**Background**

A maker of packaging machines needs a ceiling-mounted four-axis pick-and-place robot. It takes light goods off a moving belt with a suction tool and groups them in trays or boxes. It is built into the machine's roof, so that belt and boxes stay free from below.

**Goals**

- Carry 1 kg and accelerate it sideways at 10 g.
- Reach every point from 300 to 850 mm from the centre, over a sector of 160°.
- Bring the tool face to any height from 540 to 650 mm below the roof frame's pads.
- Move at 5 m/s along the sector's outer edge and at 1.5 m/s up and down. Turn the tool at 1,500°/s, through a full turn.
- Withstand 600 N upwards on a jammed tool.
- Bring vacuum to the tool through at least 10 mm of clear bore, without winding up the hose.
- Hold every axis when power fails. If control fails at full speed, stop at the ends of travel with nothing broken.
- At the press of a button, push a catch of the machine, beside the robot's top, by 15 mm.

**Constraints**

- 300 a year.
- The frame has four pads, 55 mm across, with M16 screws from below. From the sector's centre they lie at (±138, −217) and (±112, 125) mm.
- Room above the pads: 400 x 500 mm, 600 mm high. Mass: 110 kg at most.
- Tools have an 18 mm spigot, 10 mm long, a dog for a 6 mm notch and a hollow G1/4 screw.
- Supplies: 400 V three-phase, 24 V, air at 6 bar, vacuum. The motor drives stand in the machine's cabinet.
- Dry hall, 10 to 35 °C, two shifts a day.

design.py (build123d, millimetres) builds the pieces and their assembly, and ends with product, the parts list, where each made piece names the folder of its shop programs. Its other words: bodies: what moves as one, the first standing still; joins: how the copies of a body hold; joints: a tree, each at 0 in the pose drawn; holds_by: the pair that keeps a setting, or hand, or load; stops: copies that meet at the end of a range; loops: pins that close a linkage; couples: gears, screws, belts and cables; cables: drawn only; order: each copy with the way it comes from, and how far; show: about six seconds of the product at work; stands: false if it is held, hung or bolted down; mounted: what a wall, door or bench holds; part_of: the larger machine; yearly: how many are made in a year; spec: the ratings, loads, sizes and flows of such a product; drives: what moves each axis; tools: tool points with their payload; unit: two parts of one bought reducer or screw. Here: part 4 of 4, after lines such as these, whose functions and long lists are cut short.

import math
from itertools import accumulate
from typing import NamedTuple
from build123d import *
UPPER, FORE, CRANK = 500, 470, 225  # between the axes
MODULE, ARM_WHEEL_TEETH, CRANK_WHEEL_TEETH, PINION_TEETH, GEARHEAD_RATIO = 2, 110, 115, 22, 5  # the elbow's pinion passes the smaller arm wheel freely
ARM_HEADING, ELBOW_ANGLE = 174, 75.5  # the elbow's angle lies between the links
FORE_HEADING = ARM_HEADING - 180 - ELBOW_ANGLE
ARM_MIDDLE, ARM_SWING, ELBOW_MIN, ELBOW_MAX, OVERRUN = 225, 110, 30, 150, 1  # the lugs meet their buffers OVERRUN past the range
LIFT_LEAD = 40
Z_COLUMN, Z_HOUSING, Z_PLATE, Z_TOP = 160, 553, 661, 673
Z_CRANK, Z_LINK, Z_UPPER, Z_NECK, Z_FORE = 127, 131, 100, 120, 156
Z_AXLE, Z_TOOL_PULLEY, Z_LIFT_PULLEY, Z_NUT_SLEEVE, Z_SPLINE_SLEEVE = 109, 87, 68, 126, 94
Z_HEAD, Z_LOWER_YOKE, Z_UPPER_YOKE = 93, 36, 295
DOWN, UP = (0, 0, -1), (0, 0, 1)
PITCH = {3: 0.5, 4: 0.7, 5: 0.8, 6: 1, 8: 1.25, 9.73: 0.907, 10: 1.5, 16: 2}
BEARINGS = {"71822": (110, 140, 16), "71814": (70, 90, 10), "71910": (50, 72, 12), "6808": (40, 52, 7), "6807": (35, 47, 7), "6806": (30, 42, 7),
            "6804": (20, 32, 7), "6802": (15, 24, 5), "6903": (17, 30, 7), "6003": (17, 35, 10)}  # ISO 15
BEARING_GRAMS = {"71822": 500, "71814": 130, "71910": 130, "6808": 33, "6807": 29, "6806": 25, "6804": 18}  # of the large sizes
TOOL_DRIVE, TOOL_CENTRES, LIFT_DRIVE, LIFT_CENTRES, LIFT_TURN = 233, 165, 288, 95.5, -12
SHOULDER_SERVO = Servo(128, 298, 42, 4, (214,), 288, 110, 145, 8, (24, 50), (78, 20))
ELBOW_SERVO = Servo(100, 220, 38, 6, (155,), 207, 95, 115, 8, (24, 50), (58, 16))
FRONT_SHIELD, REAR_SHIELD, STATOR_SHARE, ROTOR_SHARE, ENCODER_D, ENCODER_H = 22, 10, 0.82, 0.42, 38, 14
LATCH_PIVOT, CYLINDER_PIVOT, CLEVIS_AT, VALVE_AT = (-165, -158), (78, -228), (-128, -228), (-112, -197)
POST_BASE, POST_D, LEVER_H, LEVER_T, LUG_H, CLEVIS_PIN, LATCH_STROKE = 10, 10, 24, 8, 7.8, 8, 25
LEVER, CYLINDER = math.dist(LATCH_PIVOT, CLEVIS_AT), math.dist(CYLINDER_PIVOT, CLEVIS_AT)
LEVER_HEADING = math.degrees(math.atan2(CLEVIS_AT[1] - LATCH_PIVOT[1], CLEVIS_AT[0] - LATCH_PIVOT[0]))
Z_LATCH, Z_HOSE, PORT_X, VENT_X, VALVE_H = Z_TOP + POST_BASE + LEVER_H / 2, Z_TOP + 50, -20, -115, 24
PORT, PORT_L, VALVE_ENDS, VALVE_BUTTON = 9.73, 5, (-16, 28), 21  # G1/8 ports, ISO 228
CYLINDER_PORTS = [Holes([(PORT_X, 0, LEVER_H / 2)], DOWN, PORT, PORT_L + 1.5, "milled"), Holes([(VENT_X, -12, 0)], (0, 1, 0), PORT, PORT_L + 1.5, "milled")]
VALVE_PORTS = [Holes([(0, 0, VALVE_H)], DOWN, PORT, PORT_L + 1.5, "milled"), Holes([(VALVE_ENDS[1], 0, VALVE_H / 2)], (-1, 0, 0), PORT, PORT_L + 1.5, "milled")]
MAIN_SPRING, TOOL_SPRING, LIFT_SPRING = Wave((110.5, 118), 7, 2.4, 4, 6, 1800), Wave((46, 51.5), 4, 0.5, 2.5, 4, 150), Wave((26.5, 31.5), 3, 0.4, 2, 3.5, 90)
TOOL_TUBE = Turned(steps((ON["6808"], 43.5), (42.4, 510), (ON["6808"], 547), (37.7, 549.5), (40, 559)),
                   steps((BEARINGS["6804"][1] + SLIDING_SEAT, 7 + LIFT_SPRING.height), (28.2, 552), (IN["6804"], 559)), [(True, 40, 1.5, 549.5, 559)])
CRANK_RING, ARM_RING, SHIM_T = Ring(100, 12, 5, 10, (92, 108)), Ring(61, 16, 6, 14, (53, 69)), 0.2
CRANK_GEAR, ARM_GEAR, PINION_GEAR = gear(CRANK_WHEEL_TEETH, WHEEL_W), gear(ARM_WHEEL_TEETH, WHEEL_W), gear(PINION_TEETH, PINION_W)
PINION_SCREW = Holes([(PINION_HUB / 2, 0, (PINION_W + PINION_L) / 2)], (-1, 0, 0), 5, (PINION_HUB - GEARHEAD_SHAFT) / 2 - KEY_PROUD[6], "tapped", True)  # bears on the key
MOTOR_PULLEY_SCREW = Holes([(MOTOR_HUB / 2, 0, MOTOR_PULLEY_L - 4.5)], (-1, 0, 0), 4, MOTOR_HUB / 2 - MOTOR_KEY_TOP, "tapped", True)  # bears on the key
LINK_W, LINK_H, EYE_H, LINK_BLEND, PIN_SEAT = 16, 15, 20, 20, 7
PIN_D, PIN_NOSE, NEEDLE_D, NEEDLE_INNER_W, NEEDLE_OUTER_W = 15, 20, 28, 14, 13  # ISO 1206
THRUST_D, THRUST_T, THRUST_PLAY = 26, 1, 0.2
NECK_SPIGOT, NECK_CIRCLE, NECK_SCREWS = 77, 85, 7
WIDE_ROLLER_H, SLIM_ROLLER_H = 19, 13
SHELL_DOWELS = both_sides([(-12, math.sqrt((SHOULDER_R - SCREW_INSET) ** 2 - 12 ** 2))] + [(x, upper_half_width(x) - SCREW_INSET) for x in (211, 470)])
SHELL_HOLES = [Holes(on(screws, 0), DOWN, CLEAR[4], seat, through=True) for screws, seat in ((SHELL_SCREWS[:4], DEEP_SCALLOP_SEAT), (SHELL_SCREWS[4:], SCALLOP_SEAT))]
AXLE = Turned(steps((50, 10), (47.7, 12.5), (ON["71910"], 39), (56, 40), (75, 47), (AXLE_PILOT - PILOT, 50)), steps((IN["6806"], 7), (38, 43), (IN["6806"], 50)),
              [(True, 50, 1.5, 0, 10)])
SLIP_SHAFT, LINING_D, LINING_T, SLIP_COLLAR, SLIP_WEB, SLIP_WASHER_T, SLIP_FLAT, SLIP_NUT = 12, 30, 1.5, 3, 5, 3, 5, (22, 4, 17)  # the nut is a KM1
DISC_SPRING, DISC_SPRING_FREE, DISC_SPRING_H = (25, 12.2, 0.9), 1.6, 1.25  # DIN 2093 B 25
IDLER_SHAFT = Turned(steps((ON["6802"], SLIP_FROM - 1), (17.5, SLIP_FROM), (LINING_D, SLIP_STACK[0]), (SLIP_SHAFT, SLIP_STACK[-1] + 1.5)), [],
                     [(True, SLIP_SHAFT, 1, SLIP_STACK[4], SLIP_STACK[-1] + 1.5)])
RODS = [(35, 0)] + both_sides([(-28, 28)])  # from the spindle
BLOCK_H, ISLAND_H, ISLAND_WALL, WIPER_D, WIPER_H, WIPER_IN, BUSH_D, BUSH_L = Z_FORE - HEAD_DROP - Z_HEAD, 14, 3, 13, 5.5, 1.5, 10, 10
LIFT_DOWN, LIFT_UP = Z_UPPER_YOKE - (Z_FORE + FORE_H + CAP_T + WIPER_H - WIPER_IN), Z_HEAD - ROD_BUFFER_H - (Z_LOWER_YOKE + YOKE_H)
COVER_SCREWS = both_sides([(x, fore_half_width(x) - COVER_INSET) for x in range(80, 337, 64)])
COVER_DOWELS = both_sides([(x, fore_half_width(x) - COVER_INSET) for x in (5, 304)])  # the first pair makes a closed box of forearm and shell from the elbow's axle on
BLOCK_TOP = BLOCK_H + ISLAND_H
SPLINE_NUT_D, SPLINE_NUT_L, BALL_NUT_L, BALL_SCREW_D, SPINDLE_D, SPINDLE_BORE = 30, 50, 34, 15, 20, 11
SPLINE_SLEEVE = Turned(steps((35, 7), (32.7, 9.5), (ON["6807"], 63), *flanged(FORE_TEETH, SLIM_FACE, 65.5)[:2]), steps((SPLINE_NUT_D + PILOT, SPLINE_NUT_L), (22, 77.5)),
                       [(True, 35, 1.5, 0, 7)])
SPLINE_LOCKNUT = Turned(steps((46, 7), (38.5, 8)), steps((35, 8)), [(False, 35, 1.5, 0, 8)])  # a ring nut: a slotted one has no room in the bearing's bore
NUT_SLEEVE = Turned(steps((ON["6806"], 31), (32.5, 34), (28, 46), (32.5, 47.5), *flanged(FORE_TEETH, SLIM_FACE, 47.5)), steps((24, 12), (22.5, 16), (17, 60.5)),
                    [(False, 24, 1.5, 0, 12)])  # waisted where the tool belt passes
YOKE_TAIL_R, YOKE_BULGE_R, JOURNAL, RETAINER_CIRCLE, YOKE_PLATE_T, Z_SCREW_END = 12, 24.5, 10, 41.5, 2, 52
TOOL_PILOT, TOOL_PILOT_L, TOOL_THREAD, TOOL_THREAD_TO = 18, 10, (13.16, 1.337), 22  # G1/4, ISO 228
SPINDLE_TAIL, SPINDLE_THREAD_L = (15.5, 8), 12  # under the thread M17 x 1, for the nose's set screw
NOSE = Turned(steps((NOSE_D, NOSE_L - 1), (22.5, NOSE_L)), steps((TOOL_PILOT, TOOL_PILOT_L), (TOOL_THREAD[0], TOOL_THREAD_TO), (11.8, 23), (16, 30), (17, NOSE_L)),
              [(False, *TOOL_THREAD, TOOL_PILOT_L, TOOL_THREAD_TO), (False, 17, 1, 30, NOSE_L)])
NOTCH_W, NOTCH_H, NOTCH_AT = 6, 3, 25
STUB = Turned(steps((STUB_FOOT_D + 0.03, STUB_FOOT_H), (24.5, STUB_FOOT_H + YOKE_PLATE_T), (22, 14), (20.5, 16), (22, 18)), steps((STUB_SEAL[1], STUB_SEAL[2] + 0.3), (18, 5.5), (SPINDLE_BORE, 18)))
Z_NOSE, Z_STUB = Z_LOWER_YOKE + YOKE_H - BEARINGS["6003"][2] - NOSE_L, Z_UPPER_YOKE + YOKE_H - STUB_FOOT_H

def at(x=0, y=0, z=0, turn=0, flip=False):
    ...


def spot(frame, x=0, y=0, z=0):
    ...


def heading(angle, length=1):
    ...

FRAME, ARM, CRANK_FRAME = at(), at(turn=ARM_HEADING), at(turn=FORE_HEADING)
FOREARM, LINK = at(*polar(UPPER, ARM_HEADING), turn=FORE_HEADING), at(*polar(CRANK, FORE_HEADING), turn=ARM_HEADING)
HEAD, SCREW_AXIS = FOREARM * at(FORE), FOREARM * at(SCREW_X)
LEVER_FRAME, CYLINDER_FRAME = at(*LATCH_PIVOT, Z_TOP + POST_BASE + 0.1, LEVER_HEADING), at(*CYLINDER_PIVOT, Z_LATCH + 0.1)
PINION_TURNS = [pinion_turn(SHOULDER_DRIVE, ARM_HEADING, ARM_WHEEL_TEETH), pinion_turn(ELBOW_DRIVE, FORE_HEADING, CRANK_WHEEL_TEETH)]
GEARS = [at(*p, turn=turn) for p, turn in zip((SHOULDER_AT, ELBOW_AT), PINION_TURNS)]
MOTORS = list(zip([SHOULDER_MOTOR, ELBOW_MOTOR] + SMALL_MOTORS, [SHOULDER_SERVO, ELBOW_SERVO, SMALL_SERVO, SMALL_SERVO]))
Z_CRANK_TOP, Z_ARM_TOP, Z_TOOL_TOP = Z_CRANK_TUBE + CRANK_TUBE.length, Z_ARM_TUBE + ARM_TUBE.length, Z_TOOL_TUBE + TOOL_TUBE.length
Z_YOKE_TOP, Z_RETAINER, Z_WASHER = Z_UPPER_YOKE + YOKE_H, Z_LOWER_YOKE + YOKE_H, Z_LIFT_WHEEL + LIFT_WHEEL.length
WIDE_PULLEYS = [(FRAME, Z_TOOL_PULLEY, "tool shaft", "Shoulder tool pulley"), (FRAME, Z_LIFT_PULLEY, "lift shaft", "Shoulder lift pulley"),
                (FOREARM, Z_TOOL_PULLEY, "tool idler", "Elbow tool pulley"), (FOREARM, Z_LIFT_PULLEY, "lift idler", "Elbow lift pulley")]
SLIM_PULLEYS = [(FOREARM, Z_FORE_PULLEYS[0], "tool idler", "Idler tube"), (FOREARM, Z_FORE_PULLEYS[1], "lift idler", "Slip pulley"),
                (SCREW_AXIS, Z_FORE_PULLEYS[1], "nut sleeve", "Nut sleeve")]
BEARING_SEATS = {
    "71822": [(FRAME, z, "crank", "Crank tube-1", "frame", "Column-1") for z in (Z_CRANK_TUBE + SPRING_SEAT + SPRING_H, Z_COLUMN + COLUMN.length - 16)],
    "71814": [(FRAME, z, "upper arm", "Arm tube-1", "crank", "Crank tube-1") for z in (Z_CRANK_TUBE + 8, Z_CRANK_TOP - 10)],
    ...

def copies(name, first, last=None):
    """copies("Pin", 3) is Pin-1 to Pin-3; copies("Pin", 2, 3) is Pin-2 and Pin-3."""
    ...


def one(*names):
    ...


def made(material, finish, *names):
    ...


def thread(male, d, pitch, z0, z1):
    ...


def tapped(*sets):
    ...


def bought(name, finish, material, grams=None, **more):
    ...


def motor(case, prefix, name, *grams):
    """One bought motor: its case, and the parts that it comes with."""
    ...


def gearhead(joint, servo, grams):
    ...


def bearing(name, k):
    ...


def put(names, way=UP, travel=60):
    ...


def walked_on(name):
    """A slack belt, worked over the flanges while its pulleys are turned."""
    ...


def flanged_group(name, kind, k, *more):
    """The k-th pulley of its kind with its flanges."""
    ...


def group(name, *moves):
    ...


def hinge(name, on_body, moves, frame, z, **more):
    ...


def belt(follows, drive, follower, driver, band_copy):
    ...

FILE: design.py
def leads(frame, servo):
    """From a motor's socket to its winding, its encoder and its brake."""
    wall, z = -servo.room, servo.socket - 15
    inward = [round(b - a, 3) for a, b in zip(spot(frame), spot(frame, y=1))]

    def lead(d, finish, x, rise, *rest):
        way = [((x, -servo.side / 2 - 10, z + rise), inward), ((x, wall - 5, z + rise), inward), *rest]
        return {"d": d, "finish": finish, "through": [["frame", spot(frame, *point), list(direction)] for point, direction in way]}

    return [lead(3, "orange plastic", servo.lead[0], 0, ((*servo.lead, servo.body), DOWN), ((*servo.lead, servo.body - REAR_SHIELD), DOWN)),
            lead(2, "green plastic", 2, 3, ((2, -ENCODER_D / 2, servo.encoder + 5), inward)),
            lead(1.5, "black plastic", 3, -3, ((3, -servo.brake[0] / 2, min(z - 3, servo.encoder - 10)), inward))]


ALLOY, STRONG_ALLOY, SHAFT_STEEL, GEAR_STEEL = "aluminium 6061-T6", "aluminium 7075-T6", "alloy steel 42CrMo4", "case-hardening steel 16MnCr5"
BLACK = "#232328 anodised aluminium"
BALL_SCREW, BALL_SPLINE = "ball screw 15 x 40 with threaded nut, end machined", "ball spline 20, hollow shaft, black chromed, ends machined"
AIR_CYLINDER = "round air cylinder 20 x 25, single acting with return spring, with clevis"
PORT_THREAD = [thread(True, PORT, PITCH[PORT], 0, -PORT_L)]
SCREWS = {"Column screw": "ISO4762 M8x25", "Plate screw": "ISO4762 M6x25", "Sunk plate screw": "ISO4762 M6x16", "Gearhead screw": "ISO4762 M6x16", "Large motor screw": "ISO4762 M8x25",
          "Belt motor screw": "ISO4762 M5x25", "Latch screw": "ISO7380 M6x45", "Latch washer": "ISO7089 M6", "Latch pad": "ISO7380 M6x8", "Latch stud": "ISO4026 M6x20",
          "Valve screw": "ISO4762 M3x30", "Wheel screw": "ISO4762 M5x25 12.9", "Arm wheel screw": "ISO4762 M6x30 12.9", "Hub screw": "ISO4762 M5x16", "Pinion set screw": "ISO4026 M5x5",
          "Crank screw": "ISO4762 M5x35 12.9", "Shoulder screw": "ISO4762 M6x35 12.9", "Pin screw": "ISO7380 M8x16 10.9", "Forearm pin screw": "ISO10642 M8x20 10.9", "Pin cap screw": "ISO10642 M4x10",
          "Stop screw": "ISO4762 M8x25 12.9", "Lug screw": "ISO4762 M8x30 12.9", "Elbow stop screw": "ISO10642 M8x20 10.9", "Deck screw": "ISO7380 M6x10",
          "Shell screw": "ISO4762 M4x25", "Long shell screw": "ISO4762 M4x30", "Elbow housing screw": "ISO4762 M4x20", "Pulley set screw": "ISO4026 M4x4", "End screw": "ISO7380 M6x16",
          "Wide roller screw": "ISO4762 M6x30", "Long wide roller screw": "ISO4762 M6x45", "Slim roller screw": "ISO7380 M6x16", "Long slim roller screw": "ISO7380 M6x30",
          "Axle screw": "ISO4762 M5x16", "Forearm shell screw": "ISO4762 M4x16", "Head screw": "ISO4762 M4x25", "Cap screw": "ISO10642 M3x10", "Nose set screw": "ISO4026 M4x4",
          "Rod screw": "ISO7380 M4x12", "Yoke plate screw": "ISO4762 M3x8", "Journal screw": "ISO7380 M4x8", "Journal set screw": "ISO4026 M4x6", "Retainer screw": "ISO7380 M3x8",
          "Drive flange screw": "ISO4762 M8x25", "Drive flange washer": "ISO7089 M8", "Pivot dowel": "ISO2338 6x35", "Eccentric dowel": "ISO2338 6x24",
          "Stop floor screw": "ISO10642 M3x8", "Keeper screw": "ISO10642 M3x8", "Shell dowel": "ISO2338 6x16", "Forearm dowel": "ISO2338 6x16",
          "Plate dowel": "ISO2338 6x16", "Earth screw": "ISO4762 M6x12", "Earth washer": "ISO7089 M6", "Belt motor washer": "ISO7089 M5", "Motor set screw": "ISO4026 M4x4", "Clevis pin": "ISO2338 8x18"}
PIECES = {
    **made(ALLOY, "aluminium", "Gear housing", "Motor plate", "Drive flange", "Column", "Upper yoke", "Lower yoke", "Latch lever", "Cylinder foot", "Roller post"),
    **made("aluminium 5052-H32", "aluminium", "Deck", "Stop floor"),
    **made("rubber", "#c8a23c plastic", "Stop buffer", "Elbow buffer"),
    **made(ALLOY, BLACK, "Upper arm", "Upper arm shell", "Elbow housing", "Forearm", "Forearm shell", "Head block", "Head cap", "Bearing retainer", "Yoke plate", "Tool nose", "Hose stub"),
    **made(STRONG_ALLOY, BLACK, "Crank", "Link"),
    **made(STRONG_ALLOY, "aluminium", "Tool wheel", "Lift wheel", "Shoulder tool pulley", "Shoulder lift pulley", "Elbow tool pulley", "Elbow lift pulley",
           "Slip pulley", "Stop block", "Stop shoe", "Shoulder lug", "Stop lug", "Elbow stop"),
    **made("free-cutting steel 11SMnPb30", "zinc steel", "Wide flange", "Slim flange", "Tool wheel flange", "Lift wheel flange", "Belt keeper"),
    **made(SHAFT_STEEL, "steel", "Crank tube", "Arm tube", "Tool tube", "Lift shaft", "Elbow axle", "Idler tube", "Idler shaft", "Spline sleeve", "Nut sleeve",
           "Crank spacer", "Arm spacer", "Tool spacer", "Idler sleeve", "Spline locknut", "Eccentric bush"),
    **made(SHAFT_STEEL, "nickel", "Link pin", "Forearm pin", "Pin spacer", "Pin cap", "Pin washer"),
    **made("spring steel", "steel", "Pressure ring"),
    **made("hardened shaft steel", "chrome", "Guide rod"),
    **made("stainless steel 304", "stainless steel", "End washer", "Slip washer"),
    **made("brass C360", "nickel", "Latch post"),
    **{name: {"bought": size} for name, size in SCREWS.items()},
    **{name: {"bought": "ISO4762 M4x10", "finish": "blackened steel"} for name in ("Foot screw", "Foot lock screw")},
    **motor("Shoulder motor", "Shoulder", "AC servo motor 400 V 2 kW, 7.6 Nm rated, 25 Nm peak, with 24 V brake, PTC thermal protector and multi-turn absolute encoder", 2400, 4600, 2400, 60, 600),
    **motor("Elbow motor", "Elbow", "AC servo motor 400 V 1.5 kW, 4.8 Nm rated, 15 Nm peak, with 24 V brake, PTC thermal protector and multi-turn absolute encoder", 1500, 2700, 1400, 60, 320),
    **motor("Belt motor", "Belt motor", "AC servo motor 400 V 0.75 kW, 1.6 Nm at 4500 rpm, 8 Nm peak, with 24 V brake, PTC thermal protector and multi-turn absolute encoder", 950, 1500, 900, 60, 250),
    **gearhead("Shoulder", SHOULDER_SERVO, 2100), **gearhead("Elbow", ELBOW_SERVO, 1800),
    **{name: bought(f"ground spur gear, module {MODULE}, {teeth.count} teeth, case-hardened, ISO 1328 grade 5, {bore}", "steel", GEAR_STEEL, **more) for name, teeth, bore, more in (
        ("Crank wheel", CRANK_GEAR, "bored and drilled to order", {}), ("Arm wheel", ARM_GEAR, "bored and drilled to order", {}),
        ("Pinion", PINION_GEAR, "bore 22 with keyway and set screw hole", {"threads": tapped(PINION_SCREW)}))},
    **{f"Needle bearing {ring}": bought("sealed needle roller bearing NA4902-2RS C2, 15 x 28 x 14", "steel", "bearing steel") for ring in ("inner", "outer")},
    **{f"Bearing {n} {ring}": {"bought": f"BEARING {n}"} if n not in BEARING_GRAMS else
       bought(f"{'angular contact' if n[0] == '7' else 'sealed'} ball bearing {n}, {' x '.join(map(str, BEARINGS[n]))}", "steel", "bearing steel", round(share * BEARING_GRAMS[n]))
       for n in BEARINGS for ring, share in (("inner", 0.4), ("outer", 0.6))},
    **{name: bought(f"toothed belt {size}, steel corded", "#d9d2bc plastic", "TPU") for name, size in (
        ("Lift motor belt", "10 T5 375"), ("Tool motor belt", "10 T5 650"), ("Upper arm belt", "15 T5 1200"), ("Forearm tool belt", "10 T5 1075"), ("Forearm lift belt", "10 T5 990"))},
    **{name: bought(f"shaft seal {size}", "black rubber", "rubber FKM") for name, size in (
        ("Column seal", "120 x 140 x 7"), ("Crank seal", "75 x 90 x 7"), ("Elbow seal", "75 x 85 x 7"), ("Stub seal", "17 x 23 x 3"))},
    **{name: bought(f"self-locking slotted locknut M{d}x1.5", "blackened steel", "steel", threads=[thread(False, d, 1.5, 0, h)]) for name, d, h in (("Tool locknut", 40, 9), ("Elbow locknut", 50, 11))},
    "Motor pulley": bought("timing pulley T5 zero-gap, 24 teeth, flanged, bore 19 with keyway and set screw hole", "aluminium", "aluminium", threads=tapped(MOTOR_PULLEY_SCREW)),
    "Wide roller": bought("eccentric belt tension roller 30 x 17", "steel", "steel", 70),
    "Slim roller": bought("eccentric belt tension roller 30 x 12, hub tapped M6", "steel", "steel", 50, threads=[thread(False, 6, PITCH[6], 0, SLIM_ROLLER_H)]),
    **{name: bought(f"hardened dowel pin ISO 8734 A {size}", "steel", "bearing steel") for name, size in (("Tube dowel", "5 x 14"), ("Stop pin", "12 x 40"), ("Stop dowel", "12 x 40"))},
    **{name: bought(f"{kind} {s.diameters[0]} x {s.diameters[1]}, free height {s.free}, {s.newtons} N at {s.height}", "blackened steel", "spring steel") for name, kind, s in (
        ("Wave spring", "nested wave spring", MAIN_SPRING), ("Tool wave spring", "wave spring", TOOL_SPRING), ("Lift wave spring", "wave spring", LIFT_SPRING))},
    **{name: bought(f"diamond-coated friction shim {ring.shim[0]} x {ring.shim[1]} x {SHIM_T}, {ring.places} holes", "nickel", "spring steel") for name, ring in (("Crank shim", CRANK_RING), ("Arm shim", ARM_RING))},
    "Thrust washer": bought(f"polymer thrust washer {PIN_NOSE} x {THRUST_D} x {THRUST_T}", "#e6dfc0 plastic", "acetal (POM)"),
    "Disc spring": bought(f"disc spring DIN 2093 B 25, free height {DISC_SPRING_FREE}, 640 N at {DISC_SPRING_H}", "blackened steel", "spring steel"),
    "Friction lining": bought(f"slip hub friction lining {SLIP_SHAFT} x {LINING_D} x {LINING_T}, friction 0.35", "#5a4a3a plastic", "phenolic laminate"),
    "Slip nut": bought("self-locking slotted locknut M12x1", "blackened steel", "steel", threads=[thread(False, SLIP_SHAFT, 1, 0, SLIP_NUT[1])]),
    "Cylinder pin": bought("clevis pin with head ISO 2341 A 8 x 30", "zinc steel", "steel"),
    **{name: bought("push-in blanking plug, 10 mm", "grey plastic", "TPU") for name in ("Hub plug", "Grease plug")},
    "Hand hole plug": bought("push-in blanking plug, 70 mm", "grey plastic", "TPU"),
    "Shaft key": bought("parallel key DIN 6885 A 6 x 6 x 10", "steel", "steel"),
    "Idler key": bought("parallel key DIN 6885 A 5 x 5 x 10", "steel", "steel"),
    "Rod buffer": bought("polyurethane wiper ring 8 x 13.4 x 5.5", "black rubber", "TPU"),
    "Lower rod buffer": bought("polyurethane stop ring 8 x 15 x 8.5, with collar", "black rubber", "TPU"),
    "Spindle buffer": bought("self-adhesive polyurethane stop ring 21 x 30 x 4", "black rubber", "TPU"),
    "Rod bush": bought("polymer plain bearing 8 x 10 x 10", "#e6dfc0 plastic", "acetal (POM)"),
    "Ball screw": bought(BALL_SCREW, "#8a8a78 steel", "steel", 320, threads=[thread(False, 4, 0.7, Z_YOKE_TOP - Z_SCREW_END - 0.3, Z_YOKE_TOP - Z_SCREW_END - 7.3)]),
    "Ball nut": bought(BALL_SCREW, "steel", "steel", 170, threads=[thread(True, 24, 1.5, BALL_NUT_L, BALL_NUT_L + 10)]),
    "Spindle": bought(BALL_SPLINE, "blackened steel", "steel", 440, threads=[thread(True, 17, 1, SPINDLE_TAIL[1], SPINDLE_TAIL[1] + SPINDLE_THREAD_L)]),
    "Spline nut": bought(BALL_SPLINE, "steel", "steel", 140),
    "Latch cylinder": bought(AIR_CYLINDER, "stainless steel", "stainless steel", 170, threads=tapped(*CYLINDER_PORTS)),
    "Latch cylinder rod": bought(AIR_CYLINDER, "stainless steel", "stainless steel", 110),
    "Silencer": bought("flat sintered bronze silencer G1/8", "bronze", "bronze", 4, threads=PORT_THREAD),
    "Cylinder fitting": bought("push-in swivel elbow G1/8 for 8 mm hose", "nickel", "brass", 16, threads=PORT_THREAD),
    "Valve fitting": bought("long push-in swivel elbow G1/8 for 8 mm hose", "nickel", "brass", 22, threads=PORT_THREAD),
    "Supply fitting": bought("straight push-in fitting G1/8 for 8 mm hose", "nickel", "brass", 11, threads=PORT_THREAD),
    "Latch valve": bought("3/2 air valve G1/8, latching push-button, exhaust through its body", "aluminium", "aluminium", 60, threads=tapped(*VALVE_PORTS))}
for name, piece in (("Tool tube", TOOL_TUBE), ("Elbow axle", AXLE), ("Idler shaft", IDLER_SHAFT), ("Spline sleeve", SPLINE_SLEEVE), ("Nut sleeve", NUT_SLEEVE), ("Tool nose", NOSE), ("Spline locknut", SPLINE_LOCKNUT)):
    PIECES[name]["threads"] = [thread(*t) for t in piece.threads]

SHELL_FIXINGS = copies("Long shell screw", len(SHELL_HOLES[0].at)) + copies("Shell screw", len(SHELL_HOLES[1].at))
WHEEL_SCREWS, CRANK_SCREWS = copies("Wheel screw", CRANK_RING.places - 1), copies("Crank screw", CRANK_RING.places - 1)
ARM_WHEEL_SCREWS, SHOULDER_SCREWS = copies("Arm wheel screw", ARM_RING.places - 1), copies("Shoulder screw", ARM_RING.places - 1)
SHELL_PINS, FOREARM_PINS = copies("Shell dowel", len(SHELL_DOWELS)), copies("Forearm dowel", len(COVER_DOWELS))
BODIES = {
    "frame": one("Gear housing"),
    "upper arm": one("Upper arm", "Arm tube", "Arm spacer", "Arm wheel", "Stop pin", "Shoulder lug", "Stop lug", "Pressure ring", "Tool wave spring",
                     "Upper arm shell", "Wide roller screw", "Long wide roller screw", "Roller post", "Elbow housing", "Elbow seal")
    + ARM_WHEEL_SCREWS + copies("Tube dowel", 3, 4) + copies("Arm shim", 2) + copies("Lug screw", 2) + SHOULDER_SCREWS + SHELL_FIXINGS + SHELL_PINS + copies("Upper arm belt", 2)
    + copies("Wide roller", 2) + copies("Elbow housing screw", NECK_SCREWS),
    "forearm": one("Forearm", "Forearm shell", "Elbow axle", "Elbow locknut", "Forearm tool belt", "Forearm lift belt", "Slim roller screw", "Long slim roller screw", "Roller post-2", "Head block",
                   "Head cap", "Spindle buffer", "Forearm pin", "Needle bearing inner-2", "Pin spacer", "Pin washer", "Forearm pin screw") + copies("Axle screw", 6) + copies("Forearm shell screw", len(COVER_SCREWS))
    + copies("Slim roller", 2) + copies("Head screw", 4) + copies("Cap screw", 4) + copies("Rod bush", 6) + copies("Rod buffer", 3) + copies("Lower rod buffer", 3) + FOREARM_PINS,
    "crank": one("Crank", "Crank tube", "Wave spring", "Crank spacer", "Crank wheel", "Crank seal", "Elbow stop", "Link pin", "Needle bearing inner", "Pin cap", "Pin cap screw", "Pin screw")
    + WHEEL_SCREWS + copies("Tube dowel", 2) + copies("Crank shim", 2) + CRANK_SCREWS + copies("Elbow stop screw", 4) + copies("Elbow buffer", 2),
    "link": one("Link") + copies("Needle bearing outer", 2) + copies("Thrust washer", 4),
    "carriage": one("Upper yoke", "Lower yoke", "Ball screw", "Yoke plate", "Journal screw", "Journal set screw", "Bearing retainer", "Hose stub", "Stub seal") + copies("Guide rod", 3)
    + copies("Rod screw", 6) + copies("Yoke plate screw", 2) + copies("Retainer screw", 3),
    "spindle": one("Spindle", "Tool nose", "Nose set screw"),
    "spline sleeve": one("Spline sleeve", "Spline nut", "Spline locknut", "Slim flange-7", "Belt keeper") + copies("Keeper screw", 3),
    "nut sleeve": one("Nut sleeve", "Ball nut"),
    "tool idler": one("Idler tube", "Elbow tool pulley", "Idler key", "Pulley set screw-2"),
    "lift idler": one("Idler shaft", "Idler sleeve", "Elbow lift pulley", "Idler key-2", "End washer-3", "End screw-3", "Slip pulley", "Slip washer", "Slip nut")
    + copies("Friction lining", 2) + copies("Disc spring", 2),
    "tool shaft": one("Tool tube", "Tool wheel", "Tool wheel flange", "Tool locknut", "Shoulder tool pulley", "Pulley set screw", "Lift wave spring") + copies("Tool spacer", 2) + copies("Shaft key", 2),
    "lift shaft": one("Lift shaft", "Lift wheel", "Lift wheel flange", "Shoulder lift pulley") + copies("Shaft key", 3, 4) + copies("End washer", 2) + copies("End screw", 2),
    "shoulder pinion": one("Pinion", "Pinion set screw", "Shoulder gearhead output"), "elbow pinion": one("Pinion-2", "Pinion set screw-2", "Elbow gearhead output"),
    "shoulder rotor": one("Shoulder rotor", "Shoulder gearhead input", "Hub screw"), "elbow rotor": one("Elbow rotor", "Elbow gearhead input", "Hub screw-2"),
    "lift rotor": one("Belt motor rotor", "Motor pulley", "Motor set screw"), "tool rotor": one("Belt motor rotor-2", "Motor pulley-2", "Motor set screw-2"),
    "latch cylinder": one("Latch cylinder", "Silencer", "Cylinder fitting"), "latch rod": one("Latch cylinder rod", "Clevis pin"), "latch lever": one("Latch lever", "Latch pad", "Latch stud")}
PRESSED = [("Hub plug-1", "Shoulder gearhead"), ("Hub plug-2", "Elbow gearhead"), ("Grease plug", "Deck"), ("Stop pin", "Arm wheel"),
           ("Column seal", "Column"), ("Crank seal", "Crank tube"), ("Elbow seal", "Elbow housing"), ("Stub seal", "Hose stub"), ("Hose stub", "Upper yoke"),
           ("Link pin", "Crank"), ("Forearm pin", "Forearm"), ("Tool wheel flange", "Tool wheel"), ("Lift wheel flange", "Lift wheel"), ("Clevis pin", "Latch cylinder rod"),
           ("Needle bearing inner-1", "Link pin"), ("Needle bearing inner-2", "Forearm pin"), ("Needle bearing outer-1", "Link"), ("Needle bearing outer-2", "Link"), ("Slim flange-7", "Spline sleeve")]
PRESSED += [(d, "Gear housing") for d in copies("Plate dowel", 2) + copies("Stop dowel", 2)] + [(p, "Motor plate") for name in ("Hand hole plug", "Pivot dowel", "Eccentric dowel") for p in copies(name, 2)]
PRESSED += [(d, "Crank tube") for d in copies("Tube dowel", 2)] + [(d, "Arm tube") for d in copies("Tube dowel", 3, 4)]
PRESSED += [(d, "Upper arm") for d in SHELL_PINS] + [(d, "Forearm") for d in FOREARM_PINS]
PRESSED += [(b, "Head block") for b in copies("Rod bush", 6) + copies("Lower rod buffer", 3)] + [(b, "Head cap") for b in copies("Rod buffer", 3)]
GLUED = [("Spline nut", "Spline sleeve"), ("Pinion-1", "Shoulder gearhead output"), ("Pinion-2", "Elbow gearhead output")] + list(zip(copies("Eccentric bush", 2), copies("Eccentric dowel", 2)))
GLUED += [("Spindle buffer", "Head cap")] + [(s, "Stop buffer") for s in copies("Stop shoe", 2)] + [(b, "Elbow stop") for b in copies("Elbow buffer", 2)]
for kind, pulleys in (("Wide", WIDE_PULLEYS), ("Slim", SLIM_PULLEYS)):
    for k, (_, _, body, pulley) in enumerate(pulleys, 1):
        BODIES[body] += copies(f"{kind} flange", 2 * k - 1, 2 * k)
        PRESSED += [(ring, pulley) for ring in BODIES[body][-2:]]
for size, seats in BEARING_SEATS.items():
    for k, (_, _, inner_body, shaft, outer_body, bore) in enumerate(seats, 1):
        for ring, body, seat in zip(bearing(size, k), (inner_body, outer_body), (shaft, bore)):
            BODIES[body].append(ring)
            PRESSED.append((ring, seat))
for sliding in (("Bearing 6903 outer-1", "Upper yoke-1"), ("Bearing 71822 inner-1", "Crank tube-1"), ("Bearing 6808 outer-1", "Arm tube-1"), ("Bearing 6804 outer-1", "Tool tube-1")):
    PRESSED.remove(sliding)

OUT, REAR, FORE_OUT, MOTOR_PARTS = (1, 0, 0), (0, 1, 0), heading(FORE_HEADING), (" stator", " rotor", " brake", " encoder")


def drive_steps(k, joint):
    """A gearhead goes into mesh with its pinion turning freely, the mesh is set, and only then the braked motor follows."""
    def four(name):
        return copies(name, 4 * k - 3, 4 * k)
    return [group(f"{joint} drive", put(f"Drive flange-{k}"), put([f"{joint} gearhead{part}" for part in ("", " output", " input")], UP, 120), put(four("Gearhead screw"), DOWN, 120),
                  put(f"Pinion-{k}", DOWN), put(f"Pinion set screw-{k}", heading(PINION_TURNS[k - 1]), 10)),
            put(f"@{joint} drive", UP, 140), put(f"Eccentric bush-{k}", UP, 90), put(four("Drive flange washer"), UP, 90), put(four("Drive flange screw"), UP, 100),
            put([joint + part for part in (" motor", *MOTOR_PARTS)]), put(four("Large motor screw"), UP, 340), put(f"Hub screw-{k}", REAR, 90), put(f"Hub plug-{k}", REAR, 10)]


ORDER = [
    put("Gear housing"), put("Column", DOWN), put(copies("Column screw", 8), UP, 140), put(copies("Stop dowel", 2), UP, 100),
    group("crank shaft", put("Crank tube"), put("Wave spring", UP, 420), put(bearing("71822", 1), UP, 420), put("Tube dowel-1"), put("Tube dowel-2", DOWN)),
    put("@crank shaft", DOWN, 440), put(bearing("71822", 2), UP, 140), put("Column seal", DOWN), put("Crank spacer", UP, 120),
    group("arm shaft", put("Arm tube"), put(bearing("71814", 1), UP, 470), put("Tube dowel-3"), put("Tube dowel-4", DOWN)),
    group("crank wheel", put("Crank wheel"), put("Elbow stop"), put(copies("Elbow stop screw", 4), DOWN), put(copies("Elbow buffer", 2))),
    put("@arm shaft", DOWN, 480), put(bearing("71814", 2), UP, 120), put("Crank shim-1", UP, 110), put("@crank wheel", UP, 120), put(WHEEL_SCREWS, UP, 120), put("Crank seal", DOWN), put("Arm spacer", UP, 110),
    group("tool shaft", put("Tool tube"), put(bearing("6808", 2))),
    put("@tool shaft", UP, 600), put("Tool wave spring", DOWN), put(bearing("6808", 1), DOWN), put("Tool spacer-2", UP, 80), put("Shaft key-2", OUT, 8), put("Arm shim-1", UP, 80),
    group("arm wheel", put("Arm wheel"), put("Stop pin"), put("Shoulder lug"), put("Stop lug", DOWN), put(copies("Lug screw", 2), DOWN)),
    group("buffer", put("Stop buffer"), put(copies("Stop shoe", 2))),
    group("stop block", put("Stop block"), put("@buffer", DOWN), put("Stop floor", DOWN), put(copies("Stop floor screw", 4), DOWN)),
    put("@arm wheel", UP, 110), put(ARM_WHEEL_SCREWS, UP, 90), put("@stop block", UP, 80), put(copies("Stop screw", 4), UP, 90),
    put("Deck"), put(copies("Deck screw", 6)), put("Grease plug"),
    group("tool wheel", put("Tool wheel"), put("Tool wheel flange", DOWN)), put("@tool wheel", UP, 70), put("Tool locknut"),
    group("lift wheel", put("Lift wheel"), put("Lift wheel flange", DOWN)),
    group("lift shaft", put("Lift shaft"), put(bearing("6804", 2)), put("Shaft key-4", OUT, 10), put("@lift wheel"), put("End washer-1"), put("End screw-1")),
    put("@lift shaft", UP, 620), put("Lift wave spring", DOWN), put(bearing("6804", 1), DOWN), put(copies("Plate dowel", 2)),
    group("lift motor", put([f"Belt motor{part}-1" for part in ("", *MOTOR_PARTS)]), put("Motor pulley-1", DOWN), put("Motor set screw-1", heading(LIFT_TURN), 10)),
    group("tool motor", put([f"Belt motor{part}-2" for part in ("", *MOTOR_PARTS)]), put("Motor pulley-2", DOWN), put("Motor set screw-2", OUT, 10)),
    group("plate", put("Motor plate"), put(copies("Pivot dowel", 2) + copies("Eccentric dowel", 2)), put("Earth washer"), put("Earth screw")),
    put("Tool motor belt"), put("Lift motor belt"), put("@plate"), put(copies("Plate screw", 6) + copies("Sunk plate screw", 4)),
    *drive_steps(1, "Shoulder"), *drive_steps(2, "Elbow"),
    # each belt motor is lowered into the slack loop of its belt, which is guided through the hand hole; the stiff belt drawn here is pushed aside for it
    {**put("@lift motor"), "aside": {"Lift motor belt-1": heading(LIFT_DRIVE, 16)}}, {**put("@tool motor", UP, 70), "aside": {"Tool motor belt-1": heading(TOOL_DRIVE, 10)}},
    put(copies("Belt motor washer", 8), UP, 240), put(copies("Belt motor screw", 8), UP, 240), put(copies("Hand hole plug", 2), UP, 20),
    put("Crank shim-2", DOWN, 100), put("Crank", DOWN, 100), put(CRANK_SCREWS, DOWN, 80), put("Tool spacer-1", DOWN), put("Shaft key-1", OUT, 10), put("Shaft key-3", OUT, 10),
    group("neck", put("Elbow housing"), put(bearing("71910", 1), DOWN), put(bearing("71910", 2)), put("Elbow seal")),

    group("upper arm", put("Upper arm"), put("@neck"), put(copies("Elbow housing screw", NECK_SCREWS), DOWN), put(SHELL_PINS, DOWN)),
    *[flanged_group(name, "Wide", k) for k, (*_, name) in enumerate(WIDE_PULLEYS, 1)],
    put("Arm shim-2", DOWN, 70), put("@upper arm", DOWN, 100), put("Pressure ring", DOWN), put(SHOULDER_SCREWS, DOWN, 80), put("@shoulder tool pulley", DOWN), put("Pulley set screw-1", OUT, 10),
    put("@shoulder lift pulley", DOWN), put("End washer-2", DOWN), put("End screw-2", DOWN),
    flanged_group("Idler tube", "Slim", 1, put(bearing("6806", 2), DOWN, 80)),
    flanged_group("Slip pulley", "Slim", 2),
    group("idler shaft", put("Idler shaft"), put(bearing("6802", 2), DOWN, 110), put("Idler sleeve", DOWN, 110),
          put("Friction lining-1"), put("@slip pulley"), put("Friction lining-2"), put("Slip washer"), put("Disc spring-1"), put("Disc spring-2"), put("Slip nut")),
    flanged_group("Nut sleeve", "Slim", 3, put(bearing("6806", 4), DOWN)),
    group("spline sleeve", put("Spline sleeve"), put("Slim flange-7", DOWN, 130), put("Spline nut", DOWN), put(bearing("6807", 2), DOWN, 80)),
    group("head", put("Head block"), put(copies("Rod bush", 3), DOWN), put(copies("Rod bush", 4, 6)), put(copies("Lower rod buffer", 3), DOWN),
          put("@spline sleeve", UP, 100), put(bearing("6807", 1), DOWN), put("Spline locknut", DOWN), put("@nut sleeve", UP, 70), put(bearing("6806", 3), DOWN), put("Ball nut", DOWN)),
    group("cap", put("Head cap"), put(copies("Rod buffer", 3)), put("Spindle buffer")),
    group("stub", put("Hose stub"), put("Stub seal", DOWN)),
    group("upper carriage", put("Upper yoke"), put(copies("Guide rod", 3), DOWN), put(copies("Rod screw", 3)), put(bearing("6903", 1)), put("Spindle", DOWN), put("@stub"),
          put("Ball screw", DOWN), put("Yoke plate"), put("Journal set screw", heading(FORE_HEADING + 180), 20), put(copies("Yoke plate screw", 2) + ["Journal screw"])),
    group("lower yoke", put("Lower yoke"), put(bearing("6003", 1)), put("Bearing retainer"), put(copies("Retainer screw", 3))),
    group("link", put("Link"), put([f"Needle bearing {ring}-{k}" for k in (1, 2) for ring in ("inner", "outer")]), put("Thrust washer-1", DOWN), put(copies("Thrust washer", 3, 4)),
          put("Link pin", DOWN), put("Pin cap"), put("Pin cap screw")),
    group("forearm", put("Forearm"), put(["Forearm pin"] + FOREARM_PINS), put("Elbow axle", DOWN), put(copies("Axle screw", 6)), put("@head", DOWN, 100), put(copies("Head screw", 4)),
          put("@idler tube", UP, 110), put(bearing("6806", 1), DOWN), put("@idler shaft", UP, 130), put(bearing("6802", 1), DOWN), put(copies("Idler key", 2), FORE_OUT, 10),
          walked_on("Forearm tool belt"), put("Belt keeper"), put(copies("Keeper screw", 3)), put("Slim roller-1"), put("Slim roller screw", DOWN),
          walked_on("Forearm lift belt"), put("Roller post-2"), put("Slim roller-2"), put("Long slim roller screw", DOWN),
          put("@cap"), put(copies("Cap screw", 4)), put("@upper carriage", UP, 290), put("@lower yoke", DOWN), put(copies("Rod screw", 4, 6), DOWN),
          put("Tool nose", DOWN), put("Nose set screw", heading(FORE_HEADING + NOTCH_AT + 180), 10),
          put("Pin spacer", DOWN), put("@link", DOWN), put("Thrust washer-2", DOWN), put("Pin washer", DOWN), put("Forearm pin screw", DOWN)),
    put("@forearm", UP, 100), put("Elbow locknut", DOWN), put("Pin screw", DOWN),
    put("@elbow tool pulley", DOWN), {"put": ["Pulley set screw-2"], "path": [heading(FORE_HEADING, 15), [0, 0, -60]]}, put("@elbow lift pulley", DOWN), put("End washer-3", DOWN), put("End screw-3", DOWN),
    walked_on("Upper arm belt-1"), put("Wide roller-1", DOWN), put("Wide roller screw", DOWN),
    walked_on("Upper arm belt-2"), put("Roller post-1", DOWN), put("Wide roller-2", DOWN), put("Long wide roller screw", DOWN),
    put("Upper arm shell", DOWN), put(SHELL_FIXINGS, DOWN, 80),
    put("Forearm shell"), put(copies("Forearm shell screw", len(COVER_SCREWS)), DOWN),
    put("Latch valve"), put(copies("Valve screw", 2)), put("Valve fitting"), put("Supply fitting", OUT, 15), put("Latch post"), put("Cylinder foot"), put(copies("Foot screw", 3)),
    group("latch", put(["Latch cylinder", "Latch cylinder rod"]), put("Silencer", (0, -1, 0), 20), put("Cylinder fitting"), put("Latch lever", (-1, 0, 0), 30), put("Clevis pin"),
          put(["Latch pad", "Latch stud"], heading(LEVER_HEADING - 90), 30)),
    put("@latch"), put("Latch washer"), put("Latch screw"), put("Cylinder pin"), put("Foot lock screw", OUT, 20)]

product = {
    "name": "Ceiling-mounted four-axis pick-and-place robot",
    "yearly": 300,
    "pieces": PIECES,
    "bodies": BODIES,
    # Screws, set screws and the threads of nose, spline locknut and ball nut are set with a threadlocker, which also seals the vacuum.
    # Spline nut and pinions are set with a retaining compound, and so are the eccentric bushes once they are adjusted.
    "joins": [[*one(a, b), how] for how, pairs in (("press", PRESSED), ("glue", GLUED)) for a, b in pairs] + [[f"{j} gearhead input-1", f"{j} rotor-1", "clamp"] for j in ("Shoulder", "Elbow")],
    "joints": [
        hinge("shoulder", "frame", "upper arm", FRAME, Z_COLUMN + 3, range=[ARM_MIDDLE - ARM_SWING - ARM_HEADING, ARM_MIDDLE + ARM_SWING - ARM_HEADING]),
        hinge("elbow", "upper arm", "forearm", FOREARM, Z_NECK + 14, range=[ELBOW_ANGLE - ELBOW_MAX, ELBOW_ANGLE - ELBOW_MIN]),
        {"name": "lift", "type": "slide", "on": "forearm", "moves": "carriage", "at": spot(HEAD, *RODS[0], Z_HEAD + BLOCK_H / 2), "axis": [0, 0, 1], "range": [-LIFT_DOWN, LIFT_UP]},
        hinge("tool", "carriage", "spindle", HEAD, Z_RETAINER - 5, range=[-180, 180]),
        # Crank, link, latch cylinder and latch lever have no range of their own: they swing as far as their loops take them
        hinge("crank", "frame", "crank", FRAME, Z_COLUMN + 16),
        hinge("link", "crank", "link", LINK, Z_LINK + EYE_H - LINK_H / 2),
        {"name": "spline", "type": "slide", "on": "spindle", "moves": "spline sleeve", "at": spot(HEAD, z=Z_SPLINE_SLEEVE + SPLINE_NUT_L / 2), "axis": [0, 0, 1], "range": [-LIFT_UP, LIFT_DOWN]},
        hinge("nut sleeve", "forearm", "nut sleeve", SCREW_AXIS, Z_HEAD + BLOCK_H),
        *[hinge(f"{axis} idler", "forearm", f"{axis} idler", FOREARM, Z_FORE) for axis in ("tool", "lift")],
        *[hinge(f"{axis} shaft", "frame", f"{axis} shaft", FRAME, Z_ARM_TOP) for axis in ("tool", "lift")],
        *[hinge(f"{axis} pinion", "frame", f"{axis} pinion", frame, Z_PLATE) for axis, frame in zip(("shoulder", "elbow"), GEARS)],
        *[hinge(f"{axis} rotor", "frame", f"{axis} rotor", frame, 10) for axis, (frame, _) in zip(("shoulder", "elbow", "lift", "tool"), MOTORS)],
        hinge("latch cylinder", "frame", "latch cylinder", CYLINDER_FRAME, 0), hinge("latch lever", "frame", "latch lever", LEVER_FRAME, LEVER_H / 2),
        {"name": "latch", "type": "slide", "on": "latch cylinder", "moves": "latch rod", "at": spot(CYLINDER_FRAME, VENT_X), "axis": [-1, 0, 0], "range": [0, LATCH_STROKE], "holds_by": "load"}],
    "stops": [{"joint": "lift", "at": -LIFT_DOWN, "between": ["Upper yoke-1", "Rod buffer-1"]}, {"joint": "lift", "at": LIFT_UP, "between": ["Lower yoke-1", "Lower rod buffer-1"]},
              *[{"joint": "latch", "at": end, "between": ["Latch cylinder rod-1", "Latch cylinder-1"]} for end in (0, LATCH_STROKE)]],
    "loops": [{"between": ["link", "forearm"], "at": spot(LINK, UPPER, 0, Z_LINK + EYE_H - LINK_H / 2), "axis": [0, 0, 1]},
              {"between": ["latch lever", "latch rod"], "at": spot(CYLINDER_FRAME, -CYLINDER), "axis": [0, 0, 1]},
              {"between": ["spline sleeve", "forearm"], "at": spot(HEAD, z=Z_HEAD + BLOCK_TOP - 3.5), "axis": [0, 0, 1]}],
    "couples": [
        {"follows": "shoulder pinion", "drive": "shoulder", "ratio": -ARM_WHEEL_TEETH / PINION_TEETH, "between": ["Pinion-1", "Arm wheel-1"]},
        {"follows": "elbow pinion", "drive": "crank", "ratio": -CRANK_WHEEL_TEETH / PINION_TEETH, "between": ["Pinion-2", "Crank wheel-1"]},
        *[{"follows": f"{j.lower()} rotor", "drive": f"{j.lower()} pinion", "ratio": GEARHEAD_RATIO, "between": [f"{j} gearhead input-1", f"{j} gearhead output-1"], "unit": True} for j in ("Shoulder", "Elbow")],
        {"follows": "nut sleeve", "drive": "lift", "ratio": -360 / LIFT_LEAD, "between": ["Ball nut-1", "Ball screw-1"], "unit": True},
        # The belts pass shoulder and elbow, so the lift and tool motors also follow the forearm's heading; these couples give only the share of their own axis
        belt("lift idler", "nut sleeve", "Slip pulley", "Nut sleeve", "Forearm lift belt-1"),
        belt("lift shaft", "lift idler", "Shoulder lift pulley", "Elbow lift pulley", "Upper arm belt-2"),
        belt("lift rotor", "lift shaft", "Motor pulley-1", "Lift wheel", "Lift motor belt-1"),
        belt("tool idler", "tool", "Idler tube", "Spline sleeve", "Forearm tool belt-1"),
        belt("tool shaft", "tool idler", "Shoulder tool pulley", "Elbow tool pulley", "Upper arm belt-1"),
        belt("tool rotor", "tool shaft", "Motor pulley-2", "Tool wheel", "Tool motor belt-1")],
    # The peaks of shoulder and elbow are what 25:1 and 26:1 give once the rotors are sped up: 10 g at the tool with 1 kg in most directions, 7 g at worst.
    # Those of lift and tool are current limits that spare the belts. Rotor and shafts make the lift 30 kg at the tool: its peak gives 1.5 m/s within 60 mm.
    "drives": [{"joint": "shoulder", "by": ["Shoulder motor-1", "Shoulder rotor-1"], "rated": 160, "peak": 430, "speed": 490, "brake": True},
               {"joint": "elbow", "by": ["Elbow motor-1", "Elbow rotor-1"], "rated": 100, "peak": 270, "speed": 490, "brake": True, "with": "shoulder"},
               {"joint": "lift", "by": ["Belt motor-1", "Belt motor rotor-1"], "rated": 450, "peak": 600, "speed": 1500, "brake": True, "with": "elbow"},
               {"joint": "tool", "by": ["Belt motor-2", "Belt motor rotor-2"], "rated": 3, "peak": 5, "speed": 1500, "brake": True, "with": "elbow"}],
    "tools": [{"on": "Tool nose-1", "at": spot(HEAD, z=Z_NOSE), "payload_kg": 1}],
    # The drives, both supplies and the two-channel stop circuit are in the packaging machine's cabinet; their cables end at the motors' M23 hybrid sockets.
    # 400 V three-phase, 16 A breaker -> 560 V bus -> drive 1 (18 A peak): shoulder motor; drive 2 (12 A): elbow motor; drives 3 and 4 (6 A each): lift and tool motor; orange leads from each socket.
    # 24 V, 2 A from each drive's brake output -> its motor's spring-applied brake, which also closes when the mains fails; black leads from each socket.
    # 10 V, 0.2 A from each drive's feedback input -> its encoder and winding sensor; green leads from each socket.
    # The protective conductor reaches each motor's case through its socket, and the motor plate at the earth screw.
    # A stop button or guard door brakes all four axes, then takes their torque off (STO) and closes the brakes.
    # Air, 6 bar -> supply fitting -> latch valve -> latch cylinder by the grey hose. Vacuum comes by the machine's hose to the stub, which doesn't turn with the tool, and passes down the spindle.
    "cables": [lead for frame, servo in MOTORS for lead in leads(frame, servo)] + [
        {"d": 8, "finish": "#77756f plastic", "through": [["frame", spot(at(*VALVE_AT, Z_HOSE, 170), -8), heading(-10)], ["frame", spot(at(*VALVE_AT, Z_HOSE, 170), -22), heading(-10)],
                                                          ["latch cylinder", spot(CYLINDER_FRAME, PORT_X - 22, 0, Z_HOSE - Z_LATCH), [1, 0, 0]], ["latch cylinder", spot(CYLINDER_FRAME, PORT_X - 8, 0, Z_HOSE - Z_LATCH), [1, 0, 0]]]}],
    "order": ORDER,
    "show": [{"move": {"shoulder": 15, "elbow": -35, "lift": 20, "tool": 45}, "seconds": 0.8}, {"move": {"lift": -90}, "seconds": 0.5}, {"move": {"lift": 25}, "seconds": 0.5},
             {"move": {"shoulder": 115, "elbow": 25, "tool": -135}, "seconds": 1.4}, {"move": {"lift": -80}, "seconds": 0.5}, {"move": {"lift": 25}, "seconds": 0.5},
             {"move": {"shoulder": 0, "elbow": 0, "lift": 0, "tool": 0}, "seconds": 1.6}],
    "spec": {"grams": 95000,
             "volts": 400,
             "loads": [{"on": "Tool nose-1", "newtons": 100, "way": [1, 0, 0], "at": spot(HEAD, z=Z_NOSE)},  # 1 kg at 10 g
                       {"on": "Tool nose-1", "newtons": 600, "way": [0, 0, 1], "at": spot(HEAD, z=Z_NOSE)}],  # the lift's peak force, pressing down
             "mates": [["Tool nose-1", "G1/4"], ["Gear housing-1", "M16"]],
             "flows": [{"of": "air", "bar": 0.8, "in": spot(HEAD, z=Z_NOSE + TOOL_PILOT_L + 2), "out": spot(HEAD, z=Z_STUB + STUB.length - 1), "bore": 10}]},
    "stands": False, "mounted": ["Gear housing-1"], "part_of": "packaging machine"}
